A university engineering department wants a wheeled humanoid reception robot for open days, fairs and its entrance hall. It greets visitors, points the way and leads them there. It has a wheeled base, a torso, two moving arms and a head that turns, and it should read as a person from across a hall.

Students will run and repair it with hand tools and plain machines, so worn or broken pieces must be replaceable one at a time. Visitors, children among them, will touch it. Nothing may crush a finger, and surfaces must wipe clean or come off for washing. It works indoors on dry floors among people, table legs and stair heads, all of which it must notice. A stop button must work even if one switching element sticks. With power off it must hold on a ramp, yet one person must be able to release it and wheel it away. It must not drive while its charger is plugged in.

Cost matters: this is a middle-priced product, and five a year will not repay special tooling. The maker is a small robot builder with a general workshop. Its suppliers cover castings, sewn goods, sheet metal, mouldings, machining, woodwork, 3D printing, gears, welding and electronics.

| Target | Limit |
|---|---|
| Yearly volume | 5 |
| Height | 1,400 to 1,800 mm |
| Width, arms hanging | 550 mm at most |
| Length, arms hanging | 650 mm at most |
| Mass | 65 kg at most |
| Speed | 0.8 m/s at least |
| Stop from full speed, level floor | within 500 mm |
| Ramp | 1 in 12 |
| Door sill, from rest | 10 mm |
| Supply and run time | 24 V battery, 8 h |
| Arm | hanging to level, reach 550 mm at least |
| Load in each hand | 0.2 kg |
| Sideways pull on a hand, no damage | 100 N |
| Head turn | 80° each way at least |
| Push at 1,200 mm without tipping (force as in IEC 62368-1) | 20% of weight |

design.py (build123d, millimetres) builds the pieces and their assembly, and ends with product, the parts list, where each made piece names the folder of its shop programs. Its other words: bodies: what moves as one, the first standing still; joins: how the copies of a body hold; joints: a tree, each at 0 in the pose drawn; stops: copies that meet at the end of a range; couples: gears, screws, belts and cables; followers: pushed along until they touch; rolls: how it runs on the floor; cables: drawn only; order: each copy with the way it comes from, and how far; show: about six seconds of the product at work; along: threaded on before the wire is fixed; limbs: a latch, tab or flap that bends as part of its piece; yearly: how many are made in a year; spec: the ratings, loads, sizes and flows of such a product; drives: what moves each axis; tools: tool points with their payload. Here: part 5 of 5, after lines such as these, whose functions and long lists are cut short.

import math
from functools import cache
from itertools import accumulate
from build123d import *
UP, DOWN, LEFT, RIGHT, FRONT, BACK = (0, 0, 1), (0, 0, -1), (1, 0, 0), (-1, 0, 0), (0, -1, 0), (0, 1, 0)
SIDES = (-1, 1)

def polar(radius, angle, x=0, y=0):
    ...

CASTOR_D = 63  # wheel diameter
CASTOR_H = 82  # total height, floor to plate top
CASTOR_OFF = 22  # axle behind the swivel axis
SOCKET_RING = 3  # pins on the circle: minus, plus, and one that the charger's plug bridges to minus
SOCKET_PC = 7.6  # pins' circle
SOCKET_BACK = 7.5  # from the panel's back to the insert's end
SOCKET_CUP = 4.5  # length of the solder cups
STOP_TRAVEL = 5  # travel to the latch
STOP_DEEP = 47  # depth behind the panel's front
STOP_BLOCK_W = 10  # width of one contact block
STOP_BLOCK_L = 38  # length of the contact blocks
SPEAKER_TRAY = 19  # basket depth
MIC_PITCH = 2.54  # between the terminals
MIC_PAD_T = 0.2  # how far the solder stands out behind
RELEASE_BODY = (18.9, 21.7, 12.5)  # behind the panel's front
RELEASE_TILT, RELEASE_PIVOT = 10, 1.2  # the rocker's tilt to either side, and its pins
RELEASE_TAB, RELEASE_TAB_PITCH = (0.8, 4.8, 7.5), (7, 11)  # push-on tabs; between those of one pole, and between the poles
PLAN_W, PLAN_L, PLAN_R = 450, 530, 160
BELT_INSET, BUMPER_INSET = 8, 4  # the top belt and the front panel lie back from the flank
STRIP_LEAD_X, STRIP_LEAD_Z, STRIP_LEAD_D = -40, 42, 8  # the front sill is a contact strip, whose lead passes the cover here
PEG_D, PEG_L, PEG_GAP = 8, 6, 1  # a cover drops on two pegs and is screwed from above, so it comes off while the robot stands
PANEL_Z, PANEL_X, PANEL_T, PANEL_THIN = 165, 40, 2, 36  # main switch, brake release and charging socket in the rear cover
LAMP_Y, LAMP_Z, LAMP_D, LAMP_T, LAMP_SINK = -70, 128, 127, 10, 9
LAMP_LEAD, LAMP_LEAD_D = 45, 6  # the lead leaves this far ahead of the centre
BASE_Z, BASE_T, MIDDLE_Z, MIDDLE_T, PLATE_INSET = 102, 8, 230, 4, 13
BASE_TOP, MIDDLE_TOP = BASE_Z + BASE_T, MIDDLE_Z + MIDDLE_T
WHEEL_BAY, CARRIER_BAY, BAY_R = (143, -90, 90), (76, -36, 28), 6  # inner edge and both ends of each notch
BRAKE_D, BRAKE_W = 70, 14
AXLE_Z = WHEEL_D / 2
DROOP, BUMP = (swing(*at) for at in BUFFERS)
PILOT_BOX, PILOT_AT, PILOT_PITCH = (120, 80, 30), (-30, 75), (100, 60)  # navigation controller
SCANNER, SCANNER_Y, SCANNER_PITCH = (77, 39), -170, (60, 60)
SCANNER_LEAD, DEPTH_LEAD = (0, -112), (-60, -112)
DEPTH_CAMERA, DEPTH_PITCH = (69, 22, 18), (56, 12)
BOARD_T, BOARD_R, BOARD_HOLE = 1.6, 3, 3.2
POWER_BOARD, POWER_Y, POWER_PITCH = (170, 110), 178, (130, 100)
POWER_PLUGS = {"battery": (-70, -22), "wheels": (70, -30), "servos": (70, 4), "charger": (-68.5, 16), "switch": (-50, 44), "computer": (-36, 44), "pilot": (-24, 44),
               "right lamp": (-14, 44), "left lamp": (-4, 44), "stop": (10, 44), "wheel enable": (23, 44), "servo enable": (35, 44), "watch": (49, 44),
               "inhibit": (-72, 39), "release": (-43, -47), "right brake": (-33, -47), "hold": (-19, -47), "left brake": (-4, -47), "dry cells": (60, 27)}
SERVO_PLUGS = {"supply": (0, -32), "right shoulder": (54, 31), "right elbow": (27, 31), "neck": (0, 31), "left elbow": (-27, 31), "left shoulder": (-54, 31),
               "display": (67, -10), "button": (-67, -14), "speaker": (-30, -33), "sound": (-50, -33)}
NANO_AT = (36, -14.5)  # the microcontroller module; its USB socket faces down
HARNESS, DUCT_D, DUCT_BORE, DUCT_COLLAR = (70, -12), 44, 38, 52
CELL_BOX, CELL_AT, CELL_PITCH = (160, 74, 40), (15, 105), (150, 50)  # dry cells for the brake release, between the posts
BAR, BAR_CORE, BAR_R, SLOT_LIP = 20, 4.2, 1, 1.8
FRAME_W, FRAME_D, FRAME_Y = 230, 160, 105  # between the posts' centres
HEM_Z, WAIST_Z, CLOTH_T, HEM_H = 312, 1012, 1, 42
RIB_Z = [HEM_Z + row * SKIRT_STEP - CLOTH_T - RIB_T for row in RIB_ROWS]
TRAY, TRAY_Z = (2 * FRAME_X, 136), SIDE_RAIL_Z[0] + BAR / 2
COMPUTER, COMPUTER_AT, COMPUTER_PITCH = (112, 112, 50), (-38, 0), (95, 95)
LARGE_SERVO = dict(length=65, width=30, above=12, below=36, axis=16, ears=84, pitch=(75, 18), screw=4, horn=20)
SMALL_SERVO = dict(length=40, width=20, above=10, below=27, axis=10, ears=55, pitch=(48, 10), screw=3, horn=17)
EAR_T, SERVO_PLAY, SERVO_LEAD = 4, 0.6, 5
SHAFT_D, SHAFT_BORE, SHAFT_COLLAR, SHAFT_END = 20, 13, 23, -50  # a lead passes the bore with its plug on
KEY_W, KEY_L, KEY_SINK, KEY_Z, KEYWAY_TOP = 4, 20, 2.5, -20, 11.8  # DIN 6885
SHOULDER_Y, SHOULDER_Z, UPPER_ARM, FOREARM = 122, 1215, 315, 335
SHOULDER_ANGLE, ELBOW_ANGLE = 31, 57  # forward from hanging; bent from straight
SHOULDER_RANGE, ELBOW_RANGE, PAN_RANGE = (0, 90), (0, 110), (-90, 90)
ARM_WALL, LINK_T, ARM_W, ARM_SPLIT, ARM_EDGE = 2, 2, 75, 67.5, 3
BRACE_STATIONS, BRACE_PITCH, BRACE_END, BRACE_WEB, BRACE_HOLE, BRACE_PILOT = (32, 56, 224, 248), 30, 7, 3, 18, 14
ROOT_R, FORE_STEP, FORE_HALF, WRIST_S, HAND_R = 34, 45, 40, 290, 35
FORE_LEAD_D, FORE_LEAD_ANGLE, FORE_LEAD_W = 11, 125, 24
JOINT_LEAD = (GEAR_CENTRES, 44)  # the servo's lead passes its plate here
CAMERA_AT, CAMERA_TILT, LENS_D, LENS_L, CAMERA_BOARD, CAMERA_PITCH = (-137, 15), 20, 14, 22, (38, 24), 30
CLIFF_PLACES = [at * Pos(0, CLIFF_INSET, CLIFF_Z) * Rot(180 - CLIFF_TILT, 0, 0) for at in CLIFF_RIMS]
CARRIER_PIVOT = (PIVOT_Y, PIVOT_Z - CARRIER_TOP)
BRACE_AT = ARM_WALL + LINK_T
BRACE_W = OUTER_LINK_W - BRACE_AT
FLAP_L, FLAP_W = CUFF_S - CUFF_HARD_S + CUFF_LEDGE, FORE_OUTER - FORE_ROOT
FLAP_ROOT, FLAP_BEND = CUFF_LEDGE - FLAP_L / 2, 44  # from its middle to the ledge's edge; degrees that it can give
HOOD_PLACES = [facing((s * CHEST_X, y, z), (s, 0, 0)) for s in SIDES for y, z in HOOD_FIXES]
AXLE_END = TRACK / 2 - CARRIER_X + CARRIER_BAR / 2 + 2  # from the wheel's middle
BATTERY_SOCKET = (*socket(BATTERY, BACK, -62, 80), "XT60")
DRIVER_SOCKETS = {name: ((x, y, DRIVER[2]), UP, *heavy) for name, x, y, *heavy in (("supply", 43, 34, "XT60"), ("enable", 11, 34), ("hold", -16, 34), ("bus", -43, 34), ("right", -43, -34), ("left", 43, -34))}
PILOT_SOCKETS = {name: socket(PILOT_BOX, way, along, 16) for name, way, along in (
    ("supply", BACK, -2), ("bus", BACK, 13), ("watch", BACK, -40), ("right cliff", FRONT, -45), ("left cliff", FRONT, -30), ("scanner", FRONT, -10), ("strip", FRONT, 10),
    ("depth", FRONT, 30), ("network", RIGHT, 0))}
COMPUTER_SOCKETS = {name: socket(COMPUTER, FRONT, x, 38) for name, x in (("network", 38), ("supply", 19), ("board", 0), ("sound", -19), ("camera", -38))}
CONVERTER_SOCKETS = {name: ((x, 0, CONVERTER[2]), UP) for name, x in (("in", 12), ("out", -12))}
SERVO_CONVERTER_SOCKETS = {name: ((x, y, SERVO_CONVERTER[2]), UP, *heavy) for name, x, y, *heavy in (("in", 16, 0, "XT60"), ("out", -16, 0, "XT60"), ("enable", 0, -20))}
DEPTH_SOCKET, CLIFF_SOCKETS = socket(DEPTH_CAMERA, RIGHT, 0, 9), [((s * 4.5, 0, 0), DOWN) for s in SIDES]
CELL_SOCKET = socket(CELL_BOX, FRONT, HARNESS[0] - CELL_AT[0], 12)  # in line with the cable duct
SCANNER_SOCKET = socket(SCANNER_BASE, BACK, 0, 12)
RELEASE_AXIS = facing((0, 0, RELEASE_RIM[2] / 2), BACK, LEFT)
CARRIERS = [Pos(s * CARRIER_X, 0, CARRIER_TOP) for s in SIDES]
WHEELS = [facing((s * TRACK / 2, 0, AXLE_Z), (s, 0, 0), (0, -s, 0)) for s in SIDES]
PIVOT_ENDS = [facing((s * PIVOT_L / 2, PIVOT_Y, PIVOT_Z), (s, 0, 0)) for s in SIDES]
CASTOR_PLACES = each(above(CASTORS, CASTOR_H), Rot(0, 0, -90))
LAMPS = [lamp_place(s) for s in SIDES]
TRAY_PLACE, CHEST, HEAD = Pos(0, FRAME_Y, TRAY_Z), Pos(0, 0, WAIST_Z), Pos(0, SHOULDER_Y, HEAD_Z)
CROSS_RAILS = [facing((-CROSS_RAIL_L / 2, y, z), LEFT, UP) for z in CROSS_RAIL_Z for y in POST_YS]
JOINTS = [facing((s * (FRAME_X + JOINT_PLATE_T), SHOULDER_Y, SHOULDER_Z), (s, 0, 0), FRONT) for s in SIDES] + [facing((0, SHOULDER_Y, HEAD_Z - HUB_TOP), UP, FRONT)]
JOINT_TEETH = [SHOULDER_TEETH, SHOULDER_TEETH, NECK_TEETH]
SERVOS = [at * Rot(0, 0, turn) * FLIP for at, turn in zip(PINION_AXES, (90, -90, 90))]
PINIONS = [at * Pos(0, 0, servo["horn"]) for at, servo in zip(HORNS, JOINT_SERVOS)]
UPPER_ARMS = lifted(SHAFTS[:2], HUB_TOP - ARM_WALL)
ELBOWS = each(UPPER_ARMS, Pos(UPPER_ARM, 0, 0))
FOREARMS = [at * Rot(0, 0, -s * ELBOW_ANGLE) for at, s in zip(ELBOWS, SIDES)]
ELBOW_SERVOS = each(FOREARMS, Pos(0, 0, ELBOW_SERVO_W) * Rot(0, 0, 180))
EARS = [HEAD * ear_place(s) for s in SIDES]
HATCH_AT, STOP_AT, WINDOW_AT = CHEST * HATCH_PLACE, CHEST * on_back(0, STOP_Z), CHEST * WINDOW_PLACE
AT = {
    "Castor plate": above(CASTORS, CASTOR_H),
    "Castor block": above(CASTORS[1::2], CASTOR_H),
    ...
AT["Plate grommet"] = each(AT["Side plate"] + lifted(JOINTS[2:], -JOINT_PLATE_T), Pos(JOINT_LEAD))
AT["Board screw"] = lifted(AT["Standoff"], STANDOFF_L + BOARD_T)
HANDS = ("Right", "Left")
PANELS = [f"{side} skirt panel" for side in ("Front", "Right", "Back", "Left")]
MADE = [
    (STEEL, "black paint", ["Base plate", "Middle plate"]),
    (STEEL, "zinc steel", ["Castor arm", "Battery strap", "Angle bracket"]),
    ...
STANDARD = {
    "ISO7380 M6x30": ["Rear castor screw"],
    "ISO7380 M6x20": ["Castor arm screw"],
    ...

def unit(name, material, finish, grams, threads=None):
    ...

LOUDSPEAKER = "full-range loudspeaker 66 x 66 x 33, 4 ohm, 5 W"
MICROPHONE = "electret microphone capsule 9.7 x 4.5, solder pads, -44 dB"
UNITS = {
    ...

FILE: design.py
    "Loudspeaker cone": {**unit(LOUDSPEAKER, "paper", "black paper", 2.2), "flexible": True},
    "Loudspeaker terminals": unit(LOUDSPEAKER, "tinned brass on fibre board", "tin", 0.5),
    "Camera": unit("USB camera module with microphone input, 5 V 1 W", "FR4", "black plastic", 14),
    "Microphone can": unit(MICROPHONE, "aluminium", "aluminium", 0.39),
    "Microphone cloth": unit(MICROPHONE, "polyester cloth", "black", 0.0025),
    "Microphone board": unit(MICROPHONE, "glass epoxy board", "green", 0.195),
    "Microphone terminals": unit(MICROPHONE, "tinned copper", "tin", 0.007),
}


def copies(name, share=0, shares=1):
    """The names of a piece's copies, or of one of their equal shares."""
    count = len(AT[name]) // shares
    return [f"{name}-{share * count + k + 1}" for k in range(count)]


def one(k, *names):
    return [f"{name}-{k + 1}" for name in names]


def parts_of(name, but=None):
    """The copies that make up a bought unit."""
    return [f"{piece}-1" for piece in UNITS if piece.startswith(name) and piece != but]


def point(at, x=0, y=0, z=0):
    return [round(v, 3) for v in (at * Pos(x, y, z)).position]


def axis(at, sign=1):
    return [round(sign * v, 6) for v in at.z_axis.direction]


# What moves as one

def shaft_parts(k):
    return [*one(k, "Joint shaft", "Key", "Circlip"), JOINT_GEARS[k], *copies("Joint bearing inner", k, 3)]


JOINT_NAMES = ["right shoulder", "left shoulder", "head pan"]
JOINT_CASES, JOINT_HORNS = ["Arm servo-1", "Arm servo-2", "Neck servo-1"], ["Arm servo horn-1", "Arm servo horn-2", "Neck servo horn-1"]
JOINT_GEARS, JOINT_PINIONS = ["Joint gear-1", "Joint gear-2", "Neck gear-1"], ["Pinion-1", "Pinion-2", "Neck pinion-1"]
bodies, joints, stops, drives = {"frame": []}, [], [], []


def hinge(name, on, moves, parts, at, way, **more):
    bodies[moves] = parts
    joints.append({"name": name, "type": "hinge", "on": on, "moves": moves, "at": point(at), "axis": list(way), **more})


for k, hand in enumerate(HANDS):
    side = hand.lower()
    rocker = one(k, "Wheel carrier", "Castor arm", "Axle cap", "Hub motor stator") + one(2 * k, "Castor plate")
    rocker += [c for name in ("Pivot bush", "Castor arm screw", "Front castor screw", "Buffer", "Axle screw") for c in copies(name, k, 2)]
    hinge(f"{side} rocker", "frame", f"{side} rocker", rocker, CARRIERS[k] * Pos(0, *CARRIER_PIVOT), LEFT, range=[DROOP, BUMP])
    stops += [{"joint": f"{side} rocker", "at": at, "between": [buffer, "Base plate-1"]} for at, buffer in zip((DROOP, BUMP), copies("Buffer", k, 2))]
    hinge(f"{side} wheel", f"{side} rocker", f"{side} wheel", one(k, "Hub motor rotor", "Tyre"), WHEELS[k], LEFT)
    upper = shaft_parts(k) + one(k, "Stop dowel", "Inner link", "Outer link", "Arm hub", "Arm brace", "Elbow pin", "Pin screw", "Elbow bearing inner", "Elbow cup", "Cup bearing inner", "Cuff flap")
    upper += one(k, "Elbow stop pin", "Elbow stop screw") + one(k + 2, "Arm servo horn") + one(0, f"{hand} upper arm shell", f"{hand} upper arm lid")
    upper += [c for name in ("Hub screw", "Arm hub screw", "Brace screw", "Outer link screw", "Horn screw", "Upper arm screw", "Upper arm plug", "Lid screw") for c in copies(name, k, 2)]
    hinge(f"{side} shoulder", "frame", f"{side} upper arm", upper, UPPER_ARMS[k], RIGHT, range=[a - SHOULDER_ANGLE for a in SHOULDER_RANGE])
    fore = one(k, "Forearm link", "Hand", "Inner elbow plate", "Outer elbow plate", "Elbow bearing outer", "Cup bearing outer")
    fore += one(k + 2, "Arm servo") + one(0, f"{hand} forearm shell", f"{hand} forearm lid") + copies("Arm servo screw", k + 2, 4)
    fore += [c for name in ("Elbow post", "Elbow spacer", "Inner plate screw", "Outer plate screw", "Forearm screw", "Forearm plug", "Hand screw") for c in copies(name, k, 2)]
    hinge(f"{side} elbow", f"{side} upper arm", f"{side} forearm", fore, ELBOWS[k], RIGHT, range=[a - ELBOW_ANGLE for a in ELBOW_RANGE])
    stops += [{"joint": f"{side} shoulder", "at": a - SHOULDER_ANGLE, "between": one(k, "Stop dowel", "Gear bridge")} for a in SHOULDER_RANGE]
    stops += [{"joint": f"{side} elbow", "at": a - ELBOW_ANGLE, "between": one(k, "Elbow stop pin", "Inner elbow plate")} for a in ELBOW_RANGE]
    drives += [{"joint": f"{side} wheel", "by": one(k, "Hub motor stator", "Hub motor rotor"), "rated": 6, "peak": 14, "speed": 700, "brake": True},
               {"joint": f"{side} shoulder", "by": [JOINT_CASES[k], JOINT_HORNS[k]], "rated": 8.5, "peak": 27, "speed": 135, "brake": False},
               {"joint": f"{side} elbow", "by": one(k + 2, "Arm servo", "Arm servo horn"), "rated": 4.5, "peak": 14.7, "speed": 60, "brake": False}]
head_parts = shaft_parts(2) + one(0, "Head drum", "Head plate", "Camera", "Ear boss", *[f"{hand} {name}" for hand in HANDS for name in ("head cap", "ear fin")]) + ["Ear boss-2"] + parts_of("Microphone")
hinge("head pan", "frame", "head", head_parts + [c for name in ("Head screw", "Camera screw", "Cap screw", "Ear screw") for c in copies(name)], HEAD, UP, range=list(PAN_RANGE))
drives.append({"joint": "head pan", "by": [JOINT_CASES[2], JOINT_HORNS[2]], "rated": 1.35, "peak": 4, "speed": 60, "brake": False})
for k, (name, way) in enumerate(zip(JOINT_NAMES, (RIGHT, RIGHT, UP))):
    screws = copies("Pinion screw", k, 2) if k < 2 else copies("Neck pinion screw")
    hinge(f"{name} pinion", "frame", f"{name} pinion", [JOINT_HORNS[k], JOINT_PINIONS[k], *one(k, "Needle bearing cup", "Needle bearing cage"), *screws], PINIONS[k], way)
for k, (at, body) in enumerate(zip(CASTOR_PLACES, ("right rocker", "frame", "left rocker", "frame"))):
    hinge(f"castor {k + 1} swivel", body, f"castor fork {k + 1}", one(k, "Castor fork"), at, UP)
    hinge(f"castor {k + 1} wheel", f"castor fork {k + 1}", f"castor wheel {k + 1}", one(k, "Castor wheel"), at * Pos(-CASTOR_OFF, 0, CASTOR_D / 2 - CASTOR_H), LEFT)
hinge("brake release", "frame", "brake release", ["Brake release rocker-1"], AT["Brake release"][0] * RELEASE_AXIS, LEFT, range=[0, 2 * RELEASE_TILT], holds_by=parts_of("Brake release"))
bodies["stop button"] = ["Stop button head-1"]
joints.append({"name": "stop button", "type": "slide", "on": "frame", "moves": "stop button", "at": point(STOP_AT), "axis": FRONT, "range": [0, STOP_TRAVEL], "holds_by": ["Stop button body-1", "Stop button head-1"]})

CHEST_MAGNETS = {half: [name for name, at in zip(copies("Chest magnet"), HOOD_PLACES) if side * (at.position.Y - SHOULDER_Y) > 0] for half, side in zip(("front", "back"), SIDES)}
SKIRT_ROUND = [f"{name}-1" for name in (*PANELS[:3], "Zip", PANELS[3])]
joins = [
    *[[*one(k, *pair), "press"] for k in range(2) for pair in (
        ("Stop dowel", "Joint gear"), ("Elbow bearing outer", "Inner elbow plate"), ("Cup bearing outer", "Outer elbow plate"))],
    *[[bush, f"Wheel carrier-{k + 1}", "press"] for k in range(2) for bush in copies("Pivot bush", k, 2)],
    *[[buffer, seat, "glue"] for k in range(2) for buffer, seat in zip(copies("Buffer", k, 2), one(k, "Castor arm", "Wheel carrier"))],
    *[[ring, f"Bearing housing-{k + 1}", "press"] for k in range(3) for ring in copies("Joint bearing outer", k, 3)],
    *[[*one(k, name, "Gear bridge"), "press"] for k in range(3) for name in ("Bridge bush", "Pinion dowel")],
    *[[f"Needle bearing cup-{k + 1}", pinion, "press"] for k, pinion in enumerate(JOINT_PINIONS)],
    *[[grommet, plate, "snap"] for grommet, plate in zip(copies("Scanner grommet") + copies("Plate grommet"), ["Middle plate-1", "Middle plate-1", *copies("Side plate"), "Shoulder plate-1"])],
    *[[f"Cuff flap-{k + 1}", f"{hand} upper arm shell-1", "glue"] for k, hand in enumerate(HANDS)],
    *[[magnet, f"{hand} hood-1", "glue"] for k, hand in enumerate(HANDS) for magnet in copies("Hood magnet", k, 2)],
    *[[magnet, f"Chest {half}-1", "glue"] for half, magnets in CHEST_MAGNETS.items() for magnet in magnets],
    *[[*pair, "magnet"] for pair in zip(copies("Hood magnet"), copies("Chest magnet"))],
    *[[plug, f"{hand} {link.lower()} shell-1", "press"] for k, hand in enumerate(HANDS) for link in ("Upper arm", "Forearm") for plug in copies(f"{link} plug", k, 2)],
    *[[f"{hand} ear fin-1", f"Ear boss-{k + 1}", "glue"] for k, hand in enumerate(HANDS)],
    *[[*one(k, "Light ring", other), "glue"] for k in range(2) for other in ("Lamp bezel", "LED ring")],
    *[[insert, "Chest front-1", "press"] for insert in copies("Chest insert")],  # the knurled inserts are melted in with a hot tip
    *[[insert, "Chest back-1", "press"] for insert in copies("Hatch insert")],
    ["Battery pad-1", "Angle bracket-6", "glue"], ["Main switch-1", "Rear cover-1", "snap"], ["Window-1", "Chest front-1", "glue"], ["Microphone can-1", "Head drum-1", "glue"],
    ["Contact strip-1", "Front cover-1", "glue"], ["Brake release housing-1", "Rear cover-1", "snap"],
    ["Charging socket insert-1", "Charging socket shell-1", "glue"],  # as sold, its shell is rolled over the insert
    *[[piece, SKIRT_ROUND[k - 1], "sew"] for k, piece in enumerate(SKIRT_ROUND)],
    *[[band, f"{panel}-1", "sew"] for band in ("Hem-1", "Waist tape-1") for panel in PANELS],  # the tape's loop half is sewn to the panels
    ["Waist tape-1", "Waist rib-1", "glue"],  # and its hook half is stuck on the rib
]


# The order of assembly

def put(names, way=UP, travel=60):
    return {"put": [names] if isinstance(names, str) else names, "from": list(way), "travel": travel}


def fit(name, share=0, shares=1, travel=35):
    """Screws, nuts and inserts go in along their own axes."""
    ways = {}
    for copy in copies(name, share, shares):
        ways.setdefault(tuple(axis(AT[name][int(copy.rpartition("-")[2]) - 1])), []).append(copy)
    return [put(names, way, travel) for way, names in ways.items()]


def bench(name, first, steps):
    """Built on the bench, starting with first."""
    return {"group": name, "steps": [{"put": [first] if isinstance(first, str) else first}, *steps]}


def group(name, first, steps, way=UP, travel=150):
    """Built on the bench, and then put in as one."""
    return [bench(name, first, steps), put(f"@{name}", way, travel)]


def hang(name, way):
    """A chassis cover slides in over the plates and drops on its pegs."""
    return {"put": [name], "path": [[0, 0, PEG_L], [150 * v for v in way]]}


def castor(k, screws, share):
    """Its screws pass the head of the axle bolt on their way up."""
    return [put(one(k, "Castor plate", "Castor fork", "Castor wheel"), DOWN),
            *[{"put": copies(screws, 2 * share + n, 4), "path": [[0, 0, -32], [10 * s, 0, 0], [0, 0, -90]]} for n, s in enumerate(SIDES)]]


def running_gear():
    """Each rocker is built up with its castor and hub motor, and slides on the pivot shaft behind its hanger; all rises into the base plate as one."""
    steps = []
    for k, end in enumerate(PIVOT_ENDS):
        steps += [put(one(k, "Pivot hanger"), axis(end), 80), *fit("Hanger set screw", k, 2)]
        steps += group(f"rocker {k + 1}", one(k, "Wheel carrier"), [
            *fit("Pivot bush", k, 2), put(one(k, "Castor arm")), *fit("Castor arm screw", k, 2), *castor(2 * k, "Front castor screw", k), put(copies("Buffer", k, 2)),
            put(one(k, "Hub motor stator", "Hub motor rotor", "Tyre"), UP, 130), put(one(k, "Axle cap")), *fit("Axle screw", k, 2, 60)], axis(end), 100)
        steps += [*fit("Pivot washer", k, 2), *fit("Pivot screw", k, 2)]
    return group("running gear", "Pivot shaft-1", steps, DOWN, 180)


def band(name, *sensors):
    """A piece of the deck band takes its cliff sensors on the bench."""
    steps = [({"put": one(n, "Cliff sensor"), "path": [[2 * v for v in axis(CLIFF_PLACES[n])], [0, 0, -60]]}, *fit("Cliff screw", n, 6, 20)) for n in sensors]
    return group(name.lower(), name, [step for both in steps for step in both])


def side_cover(k):
    out = axis(LAMPS[k])
    lamp = group(f"lamp {k + 1}", one(k, "Lamp bezel"), [put(one(k, "LED ring"), out), put(one(k, "Light ring"), out)], out)
    return [bench(f"side cover {k + 1}", f"{HANDS[k]} cover-1", [*lamp, *fit("Lamp screw", k, 2)]), hang(f"@side cover {k + 1}", out)]


def rail(name, share, nuts):
    """It takes its connectors loosely on the bench and slides down the posts' slots; its screws are then tightened through the posts."""
    return group(name.lower(), name, [*nuts, *fit("Rail connector", share, 12), *fit("Rail screw", share, 12)], UP, 1000)


def frame_level(level):
    steps = []
    for k in (2 * level, 2 * level + 1):
        steps += rail(f"Side rail-{k + 1}", len(CROSS_RAILS) + k, [put(copies("Tray nut", k, 2), BACK, 140)] if level == 0 else [])
        steps += rail(f"Cross rail-{k + 1}", k, [put(copies("Rib nut", k, 6), LEFT, 200)])
    if level == 0:
        steps += group("tray", "Tray-1", [put(one(0, "Computer", "Servo converter", "Computer converter")), *fit("Unit screw")], UP, 1000) + fit("Tray screw")
    rib = [put(("Lower rib-1", "Middle rib-1")[level], UP, 1000)] if level < 2 else group("waist rib", "Waist rib-1", [put("Waist tape-1")], UP, 400)
    return [*steps, *rib, *fit("Rib screw", level, 3)]


def joint_unit(k, shaft):
    """A joint is built on its plate, on the bench. Only outer rings are pressed; the servo is screwed tight last, where the bridge has centred it."""
    out, back = axis(JOINTS[k]), axis(JOINTS[k], -1)
    near, far = (one(2 * k + n, "Joint bearing outer", "Joint bearing inner") for n in range(2))
    key = {"put": one(k, "Key"), "path": [[KEY_W * v for v in axis(AT["Key"][k])], [60 * v for v in back]]}
    if k < 2:
        gear = group(f"gear {k + 1}", JOINT_GEARS[k], [put(one(k, "Stop dowel"), out)], back)
        pinion_screws, servo_screws = fit("Pinion screw", k, 2), fit("Arm servo screw", k, 4, 60)
    else:
        nuts = [{"put": copies("Neck servo nut", n, 2), "path": [[0, 0, -2], [s * 100, 0, 0]]} for n, s in enumerate(SIDES)]
        gear, pinion_screws, servo_screws = [put(JOINT_GEARS[k], back)], fit("Neck pinion screw"), [*nuts, *fit("Neck servo screw")]
    return [put(one(k, "Plate grommet"), axis(AT["Plate grommet"][k])), *group(f"housing {k + 1}", one(k, "Bearing housing"), [put(near, back), put(far, out)], out), *fit("Housing screw", k, 3),
            put([JOINT_CASES[k], JOINT_HORNS[k]], back), *shaft, key, *gear, put(one(k, "Circlip"), back, 20),
            *group(f"pinion {k + 1}", JOINT_PINIONS[k], [put(one(k, "Needle bearing cup", "Needle bearing cage"), back)], back), *pinion_screws, *fit("Bridge standoff", k, 3, 60),
            *group(f"bridge {k + 1}", one(k, "Gear bridge"), [put(one(k, "Bridge bush"), out), put(one(k, "Pinion dowel"), out)], back), *fit("Bridge screw", k, 3), *servo_screws]


def arm(k):
    hand, out, back = HANDS[k], axis(JOINTS[k]), axis(JOINTS[k], -1)
    outer = group(f"outer plate {k + 1}", one(k, "Outer elbow plate"), [put(one(k, "Cup bearing outer", "Cup bearing inner"), out)], out)
    inner = group(f"inner plate {k + 1}", one(k, "Inner elbow plate"), [put(one(k, "Elbow bearing outer", "Elbow bearing inner"), back),
                                                                       put(copies("Elbow post", k, 2), out), *fit("Inner plate screw", k, 2)], back)
    forearm = group(f"forearm {k + 1}", one(k, "Forearm link"), [
        put(one(k + 2, "Arm servo", "Arm servo horn"), out), *fit("Arm servo screw", k + 2, 4), *inner, put(copies("Elbow spacer", k, 2), out), *outer, put(one(k, "Elbow cup"), out),
        *fit("Outer plate screw", k, 2), put(one(k, "Hand"), out, 80), *fit("Hand screw", k, 2),
        put(f"{hand} forearm shell-1", back, 80), put(f"{hand} forearm lid-1", out), *fit("Forearm screw", k, 2, 60), *fit("Forearm plug", k, 2)], out, 80)
    shell = group(f"upper arm shell {k + 1}", f"{hand} upper arm shell-1", fit("Cuff flap", k, 2), back, 180)
    return group(f"arm {k + 1}", one(k, "Inner link"), [
        put(one(k, "Joint shaft"), back), put(one(k, "Arm hub"), out), *fit("Hub screw", k, 2, 80), put(one(k, "Elbow pin"), out), *fit("Pin screw", k, 2),
        put(one(k, "Elbow stop pin"), out), *fit("Elbow stop screw", k, 2), *shell, put(one(k, "Arm brace"), out, 80), *fit("Brace screw", k, 2), *forearm, put(one(k, "Outer link"), out), *fit("Arm hub screw", k, 2), *fit("Outer link screw", k, 2), *fit("Horn screw", k, 2),
        put(f"{hand} upper arm lid-1", out), *fit("Lid screw", k, 2), *fit("Upper arm screw", k, 2, 80), *fit("Upper arm plug", k, 2)], out)


def chest_magnets(half):
    return [put(name, axis(AT["Chest magnet"][copies("Chest magnet").index(name)]), 15) for name in CHEST_MAGNETS[half]]


def head_cap(k):
    out = axis(EARS[k])
    return group(f"head cap {k + 1}", f"{HANDS[k]} head cap-1", [put(one(k, "Ear boss"), out), *fit("Ear screw", k, 2), put(f"{HANDS[k]} ear fin-1", out)], out)


order = [
    {"put": ["Base plate-1"]},
    put(copies("Castor block"), DOWN), *castor(1, "Rear castor screw", 0), *castor(3, "Rear castor screw", 1),
    put(copies("Pillar")), *fit("Base screw"), *running_gear(), *fit("Hanger screw"),
    *group("battery stop", "Angle bracket-6", [put("Battery pad-1", FRONT)]), *fit("Battery stop screw", 1, 2), put("Battery strap-1", UP, 130), *fit("Strap screw"),
    put("Battery-1", FRONT, 260), put("Angle bracket-5", FRONT), *fit("Battery stop screw", 0, 2),
    put("Motor driver-1", UP, 130), *fit("Driver screw"), *fit("Standoff", 0, 2), put("Power board-1", UP, 130), *fit("Board screw", 0, 2),
    *group("middle plate", "Middle plate-1", [
        put("Navigation controller-1", DOWN), *fit("Controller screw"), put(copies("Scanner grommet")), put("Laser scanner-1"), *fit("Scanner screw"),
        *group("depth camera", "Camera cradle-1", [*fit("Depth camera"), *fit("Depth camera screw")]), *fit("Cradle screw"), put(copies("Deck spacer")), *fit("Spacer screw")]), *fit("Middle screw"),
    *side_cover(0), *side_cover(1), bench("front cover", "Front cover-1", [put("Contact strip-1", FRONT, 100)]), hang("@front cover", FRONT),
    bench("rear cover", "Rear cover-1", [put("Main switch-1", BACK), put(parts_of("Brake release"), BACK), put(parts_of("Charging socket", "Charging socket nut"), FRONT), put("Charging socket nut-1", BACK)]),
    hang("@rear cover", BACK), *fit("Cover screw"),
    put("Cable duct-1"), *group("deck", "Deck plate-1", [put("Dry cell box-1"), *fit("Cell box screw"), put(copies("Frame post")), *fit("Post screw", 0, 2)]), *fit("Deck screw"),
    put(copies("Bracket nut"), UP, 1020), put(copies("Angle bracket")[:4]), *fit("Bracket screw", travel=15), *fit("Bracket foot screw", travel=15),
    *band("End band-1", 0, 3), *band("End band-2", 2, 5), *band("Side band-1", 1), *band("Side band-2", 4), *fit("Band screw"),
    *frame_level(0), *frame_level(1), *frame_level(2),
    *group("skirt", SKIRT_ROUND[0], [put(piece, way, 300) for piece, way in zip(SKIRT_ROUND[1:], (RIGHT, BACK, BACK, LEFT))] + [put("Hem-1", UP, 720)], UP, 1020),
    put(copies("Board plate nut") + copies("Side plate nut") + copies("Chest nut"), UP, 280),
    *group("board plate", "Board plate-1", [*fit("Standoff", 1, 2), put("Servo board-1", BACK), *fit("Board screw", 1, 2)], FRONT), *fit("Board plate screw"),
    *[step for k in range(2) for step in (*group(f"shoulder {k + 1}", one(k, "Side plate"), joint_unit(k, arm(k)), axis(JOINTS[k])), *fit("Side plate screw", k, 2))],
    *group("neck", "Shoulder plate-1", joint_unit(2, [put("Joint shaft-3", UP, 110)])), *fit("Post screw", 1, 2),
    *group("chest front", "Chest front-1", [
        *fit("Chest insert"), *chest_magnets("front"), put("Window-1", axis(WINDOW_AT)), put("Display-1", axis(WINDOW_AT, -1)), *fit("Display screw"),
        put("Start button-1", axis(AT["Start button"][0])), put("Start button nut-1", axis(AT["Start button"][0], -1))], FRONT, 600), *fit("Chest top screw"),
    *group("chest back", "Chest back-1", [*fit("Hatch insert"), *chest_magnets("back"), put(["Stop button body-1", "Stop button head-1"], BACK), put("Stop button nut-1", FRONT),
                                          put("Stop button contacts-1", FRONT)], BACK),
    *fit("Chest join screw", travel=100), *fit("Chest screw"),
    *[step for k, hand in enumerate(HANDS) for step in group(f"hood {k + 1}", f"{hand} hood-1", [put(copies("Hood magnet", k, 2), axis(JOINTS[k], -1))], axis(JOINTS[k]))],
    *group("hatch", "Hatch-1", [put(parts_of("Loudspeaker"), FRONT), *fit("Speaker screw")], BACK), *fit("Hatch screw"),
    *group("head", "Head drum-1", [put("Camera-1", axis(AT["Camera"][0], -1)), *fit("Camera screw"), put(parts_of("Microphone"))]), put("Head plate-1"), *fit("Head screw"),
    *head_cap(0), *head_cap(1), *fit("Cap screw"),
]


# The harness

def cable(d, colour, *way):
    """A cable along corner points, each bend rounded to four diameters; a body's name stands before the points that it carries."""
    body, corners = "frame", []
    for item in way:
        if isinstance(item, str):
            body = item
        else:
            corners.append((body, Vector(*item)))
    legs = [b - a for (_, a), (_, b) in zip(corners, corners[1:])]
    through = [(*corners[0], legs[0])]
    for k, (body, corner) in enumerate(corners[1:-1]):
        before, after = legs[k:k + 2]
        room = min(before.length * (0.48 if k else 0.9), after.length * (0.48 if k < len(legs) - 2 else 0.9))
        cut = min(4 * d * math.tan(math.radians(before.get_angle(after)) / 2), room)
        through += [(body, corner - before.normalized() * cut, before), (body, corner + after.normalized() * cut, after)] if cut > 0.5 else [(body, corner, after)]
    through.append((*corners[-1], legs[-1]))
    return {"d": d, "finish": f"{colour} rubber", "through": [[body, [round(v, 2) for v in p], [round(v, 4) for v in way.normalized()]] for body, p, way in through]}


def cores(d, colours, steps, *way):
    """Single cores side by side; steps holds the step from one core to the next at the start, along the way and at the end."""
    spots = [k for k, item in enumerate(way) if not isinstance(item, str)]
    step = lambda k: Vector(*steps[0 if k in spots[:2] else 2 if k in spots[-2:] else 1])
    return [cable(d, colour, *[item if isinstance(item, str) else Vector(*item) + step(k) * (n - (len(colours) - 1) / 2) for k, item in enumerate(way)]) for n, colour in enumerate(colours)]


def across(at, x=0, y=0):
    """A step in the frame of a copy."""
    return Vector(point(at, x, y)) - at.position


# The height at which each lead of the power board crosses the chassis, and the lanes in the duct and the ribs
LEAD_Z = {"battery": 188, "charger": PANEL_Z, "switch": 150, "wheels": 170, "pilot": 214, "servos": 196, "computer": 188, "stop": 180, "right lamp": 178, "left lamp": 178,
          "wheel enable": 160, "servo enable": 172, "watch": 214, "inhibit": 182, "release": 150, "hold": 162, "right brake": 158, "left brake": 150, "dry cells": 207}
LANES = {"servos": (8, 7), "computer": (8, -7), "network": (-8, 7), "stop": (-6, -8), "servo enable": (0, 0), "12 V": (-24, 0), "right cliff": (-13, -2), "left cliff": (1, -14), "dry cells": (0, 14)}
UNDER_RIB_Z, UNDER_BOARD_Z, OVER_TRAY_Z = RIB_Z[1] - 40, WAIST_Z + 20, TRAY_Z + 80
LAMP_LANE, CHEST_LANE, SHOULDER_LANE = 102, (89, 58), 68
BRAKE_LANE, CLIFF_LANE, STRIP_LANE, RELEASE_LANE = (155, 112), (160, 200), (-243, -255), -30
ARM_LANE = [(0, 0), (75, 0), (105, 24), (165, -24), (200, 0), (BRACE_STATIONS[-1] + BRACE_WEB, 0)]  # s, and w from the middle of the brace
PH, XH, MICRO_FIT, VH, NV, XT60 = 2, 2.5, 3, 3.96, 5, 7.2  # pitch of the boards' keyed plugs
CORE = {6: 5.5, 4: 4.5, 2.5: 3.6}  # outside of a silicone core, by its mm2
SIDE_BY_SIDE, SERVO_CORE, SERVO_COLOURS = (2.2, 1.6, 1.6), 1.3, ("black", "red", "white")
POWER_AT, SERVO_BOARD_AT, CAMERA_UNIT = (AT[name][0] for name in ("Power board", "Servo board", "Camera"))
NANO_USB = point(SERVO_BOARD_AT, NANO_AT[0], NANO_AT[1] - 22, BOARD_T + 6)


def from_socket(name, socket, straight, copy=0):
    """Out of a unit's socket, and so far straight on."""
    spot, way, *_ = socket
    return [point(AT[name][copy], *(Vector(spot) + Vector(way) * run)) for run in (-2, straight)]


def supply(section, *way, last=(XT60, 0, 0)):
    """Two heavy cores between XT60 plugs."""
    return cores(CORE[section], ("black", "red"), [(XT60, 0, 0), (CORE[section] + 0.2, 0, 0), last], *way)


def outlet(section, plug, corner, *way):
    """Two heavy cores from an XT60 socket of the power board, whose minus lies toward +x; black passes over red before the corner."""
    return [cable(CORE[section], colour, *from_power(plug, pin), Vector(*corner) + Vector(-pin, 0, pin), *[Vector(*p) - Vector(pin, 0, 0) for p in way])
            for colour, pin in (("black", XT60 / 2), ("red", -XT60 / 2))]


def from_back(name, depth, straight, y=0):
    """From the terminals on the back of a panel unit."""
    return [point(AT[name][0], 0, y, -z) for z in (depth, depth + straight)]


def from_power(plug, pin=0):
    x, y = POWER_PLUGS[plug]
    return [point(POWER_AT, x + pin, y, BOARD_T), (x + pin, POWER_Y + y, LEAD_Z[plug] + pin)]


def from_servo_board(plug, straight=35):
    return [point(SERVO_BOARD_AT, *SERVO_PLUGS[plug], z) for z in (BOARD_T, straight)]


def from_servo(at, servo, straight):
    return [point(at, servo["axis"] + run, 0, SERVO_LEAD - servo["below"]) for run in (-2, straight)]


def riser(lane, *heights, aside=0):
    """One lane of the harness, up through the duct and the ribs."""
    return [(HARNESS[0] + LANES[lane][0] + aside, HARNESS[1] + LANES[lane][1], z) for z in heights]


def up_the_frame(colour, socket_name, *onward):
    """A data cable from the computer, up through the ribs and under the board plate."""
    start = from_socket("Computer", COMPUTER_SOCKETS[socket_name], FRAME_Y - COMPUTER[1] / 2 - HARNESS[1])
    x, y, _ = start[1]
    return cable(3.5, colour, *start, (x / 3, y, UNDER_RIB_Z), (x / 3, y, UNDER_BOARD_Z), *onward)


def under_the_board(side):
    """From the front of the chest to the back of the board plate."""
    return [(side * CHEST_LANE[0], y, UNDER_BOARD_Z) for y in (HARNESS[1], CHEST_LANE[1])]


def servo_lead(plug, at, servo, straight, *way, rise=35, flat=None):
    """Ground, 12 V and bus, from the servo board to the servo at."""
    steps = [across(SERVO_BOARD_AT, MICRO_FIT), flat or across(at, y=XH), across(at, y=XH)]
    return cores(SERVO_CORE, SERVO_COLOURS, steps, *from_servo_board(plug, rise), *way, *from_servo(at, servo, straight)[::-1])


def shoulder_lead(k):
    straight = JOINT_LEAD[1] - LARGE_SERVO["axis"]
    _, y, z = from_servo(SERVOS[k], LARGE_SERVO, straight)[1]
    return servo_lead(f"{HANDS[k].lower()} shoulder", SERVOS[k], LARGE_SERVO, straight, (SIDES[k] * SHOULDER_LANE, y, z))


def elbow_lead(k):
    """Through the hollow shaft and the hub, in a slack bow down the brace, and over the elbow."""
    side = HANDS[k].lower()
    return servo_lead(f"{side} elbow", ELBOW_SERVOS[k], LARGE_SERVO, 10, *[point(JOINTS[k], z=SHAFT_END - run) for run in (45, 20)],
                      f"{side} upper arm", point(JOINTS[k], z=SHAFT_END), *[point(UPPER_ARMS[k], s, 0, BRACE_AT + BRACE_W / 2 + w) for s, w in ARM_LANE],
                      f"{side} forearm", *[point(FOREARMS[k], *polar(ROOT_R + run, -SIDES[k] * FORE_LEAD_ANGLE), FORE_LEAD_W) for run in (12, -7)],
                      rise=50, flat=across(UPPER_ARMS[k], y=SERVO_CORE))


def motor_lead(k):
    side, x = HANDS[k].lower(), SIDES[k] * (CARRIER_BAY[0] + 5)
    start = from_socket("Motor driver", DRIVER_SOCKETS[side], 30)
    return cable(7, "black", *start, (x, 0, start[1][2]), f"{side} rocker", (x, 0, AXLE_Z), point(WHEELS[k], z=4 - AXLE_END))


def brake_lead(k):
    """Behind the pillar, and in a slack bow down to the brake."""
    side, x = HANDS[k].lower(), SIDES[k] * BRAKE_LANE[0]
    return cable(3.5, "black", *from_power(f"{side} brake"), (x, BRAKE_LANE[1], LEAD_Z[f"{side} brake"]), (x, BRAKE_D / 2, LEAD_Z["stop"]),
                 f"{side} rocker", (x, 0, AXLE_Z + BRAKE_D), (x, 0, AXLE_Z + BRAKE_D / 2))


def cliff_leads(k):
    """Up the duct to the front sensor of one side, and from there over the deck to those of the flank and the rear."""
    name = f"{HANDS[k].lower()} cliff"
    into, out_of = ([from_socket("Cliff sensor", CLIFF_SOCKETS[which], 22, 3 * k + n) for n in range(3)] for which in (1 - k, k))
    start, z = from_socket("Navigation controller", PILOT_SOCKETS[name], PILOT_AT[1] - PILOT_BOX[1] / 2 - HARNESS[1] - LANES[name][1]), into[0][1][2]
    return [cable(3, "grey", *start, *riser(name, LEAD_Z["pilot"], z), *into[0][::-1]), cable(3, "grey", *out_of[0], *into[1][::-1]),
            cable(3, "grey", *out_of[1], (SIDES[k] * CLIFF_LANE[0], CLIFF_LANE[1], z), *into[2][::-1])]

def strip_lead():
    """Round the edge of the base plate, with slack to lift the cover off, and over the battery."""
    inner, outer = STRIP_LANE
    way = [(BUMPER_INSET - PLAN_L / 2, STRIP_LEAD_Z), (inner, STRIP_LEAD_Z), (inner, AXLE_Z - BAR), (outer, BASE_Z - BAR / 2), (outer, BASE_TOP + BAR / 2), (inner, PANEL_Z), (inner, LEAD_Z["pilot"])]
    return cable(3, "grey", *[(STRIP_LEAD_X, y, z) for y, z in way], *from_socket("Navigation controller", PILOT_SOCKETS["strip"], 20)[::-1])


def release_leads():
    """One pole feeds the brakes, and the other inhibits the drives."""
    depth, steps = RELEASE_BODY[2] + RELEASE_TAB[2], [(0, 0, RELEASE_TAB_PITCH[0]), SIDE_BY_SIDE]
    feed, inhibit = ([point(AT["Brake release"][0], RELEASE_TAB_PITCH[0] / 2, s * RELEASE_TAB_PITCH[1] / 2, -z) for z in (depth, depth + 12)] for s in SIDES)
    y = feed[1][1]
    return [*cores(1.5, ("orange", "orange"), [*steps, (MICRO_FIT, 0, 0)], *feed, *[(RELEASE_LANE, y - run, LEAD_Z["release"]) for run in (0, BAR)], *from_power("release")[::-1]),
            *cores(1.5, ("grey", "black"), [*steps, (PH, 0, 0)], *inhibit, *[(x, y, LEAD_Z["inhibit"]) for x in (-BAR / 2, -PANEL_X - BAR)], *from_power("inhibit")[::-1])]


def charger_lead(pin, colour):
    x, y = polar(SOCKET_PC / 2, 90 + 360 * (pin + 0.5) / SOCKET_RING)
    return cable(2.2, colour, *[point(AT["Charging socket"][0], x, y, -SOCKET_BACK - SOCKET_CUP - run) for run in (0, 38)], *from_power("charger", (pin - 1) * VH)[::-1])


def lamp_lead(k):
    start, x, plug = point(AT["LED ring"][k], -SIDES[k] * LAMP_LEAD), SIDES[k] * LAMP_LANE, f"{HANDS[k].lower()} lamp"
    return cores(1.5, ("blue", "black"), [(0, 0, 2), SIDE_BY_SIDE, (XH, 0, 0)], start, (x, *start[1:]), *[(x, y, LEAD_Z[plug]) for y in (LAMP_Y, POWER_Y)], *from_power(plug)[::-1])


def stop_lead(block, end):
    """From one end of one contact block."""
    clear, x, z, lane = STOP_BLOCK_L / 2 + 13, block * STOP_BLOCK_W / 2, 8 - STOP_DEEP, 2 * block + end
    aside = 1.5 * BAR + 1.1 * lane
    return cable(2, "yellow", *[point(STOP_AT, u, v, z) for u, v in ((x, end * (STOP_BLOCK_L / 2 - 6)), (x, end * (clear - block)), (aside, end * (clear - block)), (aside, -2 * clear))],
                 (HARNESS[0] + 1.1 * lane, FRAME_Y, UNDER_BOARD_Z), *riser("stop", UNDER_BOARD_Z, LEAD_Z["stop"] + lane * XH / 2, aside=1.1 * lane), *from_power("stop", lane * XH / 2)[::-1])


# Rails
#   24 V battery, 49 A with every motor at its peak: 6 mm2 to the power board, behind the pack's own 50 A fuse and protection. The charger comes in through a 5 A fuse and a diode, which keeps the socket's pins dead.
#   24 V logic, 5 A fuse, through the main switch: navigation controller (which feeds and reads scanner, depth camera, cliff sensors and contact strip), both ring lamps, the 19 V converter, and the stop circuit.
#   24 V wheels, through a 30 A fuse and a relay, on 4 mm2: the hub motor driver, 2 x 15 A. Its brake output holds both brakes off, through the power board; without this rail or its enable their springs apply them.
#   24 V brake release, 2 A fuse, ahead of the main switch: the rocker on the rear cover holds both brakes off, 0.8 A, so that a stopped robot can be wheeled away.
#     With the battery flat, the dry cells feed this rail alone; a diode from each source keeps them apart.
#   24 V servos, through a 20 A fuse and a relay, on 2.5 mm2: the 12 V converter, 17 A at most. Without this rail the arms sink against their gearing, as far as their stops.
#   19 V, 5 A, from its converter: the computer, which feeds the camera, the microphone and the servo board's microcontroller over USB.
#   12 V, 40 A, from its converter, on 6 mm2: the servo board, and from it four arm servos (7 A at stall, 1.5 A rated) and the neck servo (2.7 A), 31 A in all.
#     Each outlet's fuse guards its lead against a short; a stalled servo is switched off by its own overload cut-off.
#   5 V, 1 A, from the servo board's regulator, behind a 1 A fuse: amplifier and loudspeaker.
#   The microcontroller takes its 12 V through a 0.5 A fuse and a diode, so that USB feeds nothing back. The display and the start button hang on it.
# The stop button has two channels. One drops both relays and the latch that holds them; the other takes the enable from driver and converter, so a welded relay still stops.
#   Twisting it out only precharges the rails, each through a 0.1 A PTC fuse, which saves its resistor if the rail is shorted.
#   The navigation controller watches both, and closes the latch when the start button is pressed, if it has seen both go dead.
#   The inhibit relay breaks the same circuit, and tells the controller, while the charger's plug is in or the brakes are released.
# Each hub motor's lead carries its three phases, Hall sensors and encoder to the driver, which takes its orders over CAN; each brake has a lead of its own.
# Each servo's lead carries 12 V, ground and the serial bus on 0.5 mm2 cores.
# Leads meet the boards in keyed plugs, and the risers are tied to the ribs; plugs and ties are left out
# Every lead is finished before it goes in: the elbows' plugs and the camera's pass the hollow shafts.
cables = [
    *supply(6, *from_socket("Battery", BATTERY_SOCKET, 60), *from_power("battery")[::-1], last=(0, XT60, 0)),
    *[charger_lead(pin, colour) for pin, colour in enumerate(("black", "red", "grey"))],
    *release_leads(),
    cable(3, "orange", *from_power("dry cells"), *riser("dry cells", LEAD_Z["dry cells"]),
          *from_socket("Dry cell box", CELL_SOCKET, CELL_AT[1] - CELL_BOX[1] / 2 - HARNESS[1] - LANES["dry cells"][1])[::-1]),
    *cores(2, ("red", "red"), [(0, 0, 7), SIDE_BY_SIDE, (NV, 0, 0)], *from_back("Main switch", 17, 15), *from_power("switch")[::-1]),
    *outlet(4, "wheels", *from_socket("Motor driver", DRIVER_SOCKETS["supply"], 31)[::-1]),
    cable(3.5, "yellow", *from_power("wheel enable"), *from_socket("Motor driver", DRIVER_SOCKETS["enable"], 21)[::-1]),
    cable(3.5, "orange", *from_power("hold"), *from_socket("Motor driver", DRIVER_SOCKETS["hold"], 21)[::-1]),
    cable(4, "yellow", *from_power("watch"), *from_socket("Navigation controller", PILOT_SOCKETS["watch"], 25)[::-1]),
    cable(3.5, "red", *from_power("pilot"), *from_socket("Navigation controller", PILOT_SOCKETS["supply"], 20)[::-1]),
    cable(3.5, "grey", *from_socket("Navigation controller", PILOT_SOCKETS["bus"], 25), (-43, 140, PANEL_Z), *from_socket("Motor driver", DRIVER_SOCKETS["bus"], 28)[::-1]),
    cable(3.5, "grey", *from_socket("Laser scanner", SCANNER_SOCKET, SCANNER_LEAD[1] - SCANNER_Y - SCANNER[0] / 2), (*SCANNER_LEAD, LEAD_Z["pilot"]),
          *from_socket("Navigation controller", PILOT_SOCKETS["scanner"], 20)[::-1]),
    cable(3.5, "black", *from_socket("Depth camera", DEPTH_SOCKET, -DEPTH_LEAD[0] - DEPTH_CAMERA[0] / 2), (*DEPTH_LEAD, MIDDLE_TOP + 12), (*DEPTH_LEAD, LEAD_Z["pilot"]),
          *from_socket("Navigation controller", PILOT_SOCKETS["depth"], 20)[::-1]),
    strip_lead(),
    *[lead(k) for k in range(2) for lead in (motor_lead, brake_lead)],
    *[core for k in range(2) for lead in (cliff_leads, lamp_lead, shoulder_lead, elbow_lead) for core in lead(k)],
    *servo_lead("neck", SERVOS[2], SMALL_SERVO, JOINT_LEAD[1] - SMALL_SERVO["axis"], point(JOINTS[2], *JOINT_LEAD, -60)),
    *[stop_lead(block, end) for block in SIDES for end in SIDES],
    *outlet(2.5, "servos", *riser("servos", LEAD_Z["servos"], OVER_TRAY_Z), *from_socket("Servo converter", SERVO_CONVERTER_SOCKETS["in"], 37)[::-1]),
    cable(3.5, "yellow", *from_power("servo enable"), *riser("servo enable", LEAD_Z["servo enable"], OVER_TRAY_Z - 10), *from_socket("Servo converter", SERVO_CONVERTER_SOCKETS["enable"], 27)[::-1]),
    cable(4, "red", *from_power("computer"), *riser("computer", LEAD_Z["computer"], OVER_TRAY_Z + 20), *from_socket("Computer converter", CONVERTER_SOCKETS["in"], 68)[::-1]),
    cable(5, "grey", *from_socket("Navigation controller", PILOT_SOCKETS["network"], 32), *riser("network", 205, TRAY_Z + 41), *from_socket("Computer", COMPUTER_SOCKETS["network"], 54)[::-1]),
    cable(4, "black", *from_socket("Computer converter", CONVERTER_SOCKETS["out"], 55), (-19, 15, OVER_TRAY_Z + 7), *from_socket("Computer", COMPUTER_SOCKETS["supply"], 34)[::-1]),
    *supply(6, *from_socket("Servo converter", SERVO_CONVERTER_SOCKETS["out"], 70), *riser("12 V", UNDER_RIB_Z, UNDER_BOARD_Z - 6), (0, 68, UNDER_BOARD_Z - 8),
            *from_servo_board("supply", 45)[::-1], last=(-XT60, 0, 0)),
    up_the_frame("black", "board", (*NANO_USB[:2], UNDER_BOARD_Z), NANO_USB),
    up_the_frame("green", "sound", (-SERVO_PLUGS["sound"][0], CHEST_LANE[1], UNDER_BOARD_Z), *from_servo_board("sound")[::-1]),
    up_the_frame("black", "camera", (-25, SHOULDER_Y - 20, UNDER_BOARD_Z), point(JOINTS[2], z=SHAFT_END - 110), "head", point(JOINTS[2], z=SHAFT_END), point(HEAD, z=50),
                 *from_back("Camera", LENS_L + BOARD_T + 5, 30)[::-1]),
    *cores(1, ("red", "black"), [(MIC_PITCH, 0, 0)] * 3, "head", *from_back("Microphone", MIC_PAD_T, 25), *[point(CAMERA_UNIT, 9, 0, -LENS_L - BOARD_T - z) for z in (18, 0)]),
    cable(3.5, "grey", *from_back("Display", BOARD_T + 6, 24), *under_the_board(-1), *from_servo_board("display")[::-1]),
    *cores(1.5, ("grey", "black"), [(6, 0, 0), SIDE_BY_SIDE, across(SERVO_BOARD_AT, y=XH)], *from_back("Start button", 18, 24), *under_the_board(1), *from_servo_board("button")[::-1]),
    *cores(1.5, ("red", "black"), [across(HATCH_AT, 6), SIDE_BY_SIDE, across(SERVO_BOARD_AT, XH)], *from_back("Loudspeaker", SPEAKER_TRAY + 1.5, 40, -28), *from_servo_board("speaker", 45)[::-1]),
]

product = {
    "name": "Wheeled humanoid service robot",
    "yearly": 5,
    "pieces": {
        **{name: {"folder": name.lower().replace(" ", "_"), "material": material, "finish": finish} for material, finish, names in MADE for name in names},
        **{name: {"bought": bought} for bought, names in STANDARD.items() for name in names},
        **UNITS,
    },
    "bodies": bodies,
    "joins": joins,
    "joints": joints,
    "stops": stops,
    "couples": [{"follows": f"{name} pinion", "drive": name, "ratio": -gear / pinion, "between": [JOINT_PINIONS[k], JOINT_GEARS[k]]} for k, (name, (gear, pinion)) in enumerate(zip(JOINT_NAMES, JOINT_TEETH))],
    "limbs": [{"name": f"{hand.lower()} cuff", "of": f"Cuff flap-{k + 1}", "box": [[FLAP_ROOT, -FLAP_W, -1], [FLAP_L, FLAP_W, ARM_WALL + 1]], "at": point(AT["Cuff flap"][k], FLAP_ROOT),
               "axis": axis(UPPER_ARMS[k], SIDES[k]), "range": [0, FLAP_BEND]} for k, hand in enumerate(HANDS)],
    "followers": [{"joint": f"{hand.lower()} cuff", "between": [f"{hand.lower()} cuff", f"{hand} forearm shell-1"], "toward": -1} for hand in HANDS],
    "drives": drives,
    "tools": [{"on": f"Hand-{k + 1}", "at": point(at, FOREARM, 0, ARM_W / 2), "payload_kg": 0.2} for k, at in enumerate(FOREARMS)],
    "rolls": {"along": FRONT, "wheels": [["right wheel", "Tyre-1"], ["left wheel", "Tyre-2"], *[[f"castor {k + 1} wheel", f"Castor wheel-{k + 1}"] for k in range(4)]]},
    "cables": cables,
    "order": order,
    "show": [
        {"light": True, "move": {"roll": 500, "right shoulder": -25, "left shoulder": -25}, "seconds": 1.5},
        {"move": {"head pan": -45, "right shoulder": 55, "right elbow": 45}, "seconds": 1.5},
        {"move": {"right elbow": 5}, "seconds": 0.7},
        {"move": {"right elbow": 45}, "seconds": 0.7},
        {"move": {"head pan": 50, "right shoulder": 0, "right elbow": 0, "left shoulder": 50, "left elbow": -50}, "seconds": 1.6},
        {"move": {"roll": 900, "head pan": 0, "left shoulder": 0, "left elbow": 0}, "seconds": 1.5},
    ],
    "spec": {
        "grams": 52000,
        "volts": 24,
        "run_hours": 8,
        "loads": [{"on": "Hand-1", "newtons": 100, "way": RIGHT, "at": point(FOREARMS[0], FOREARM, 0, ARM_W / 2)}],
    },
}
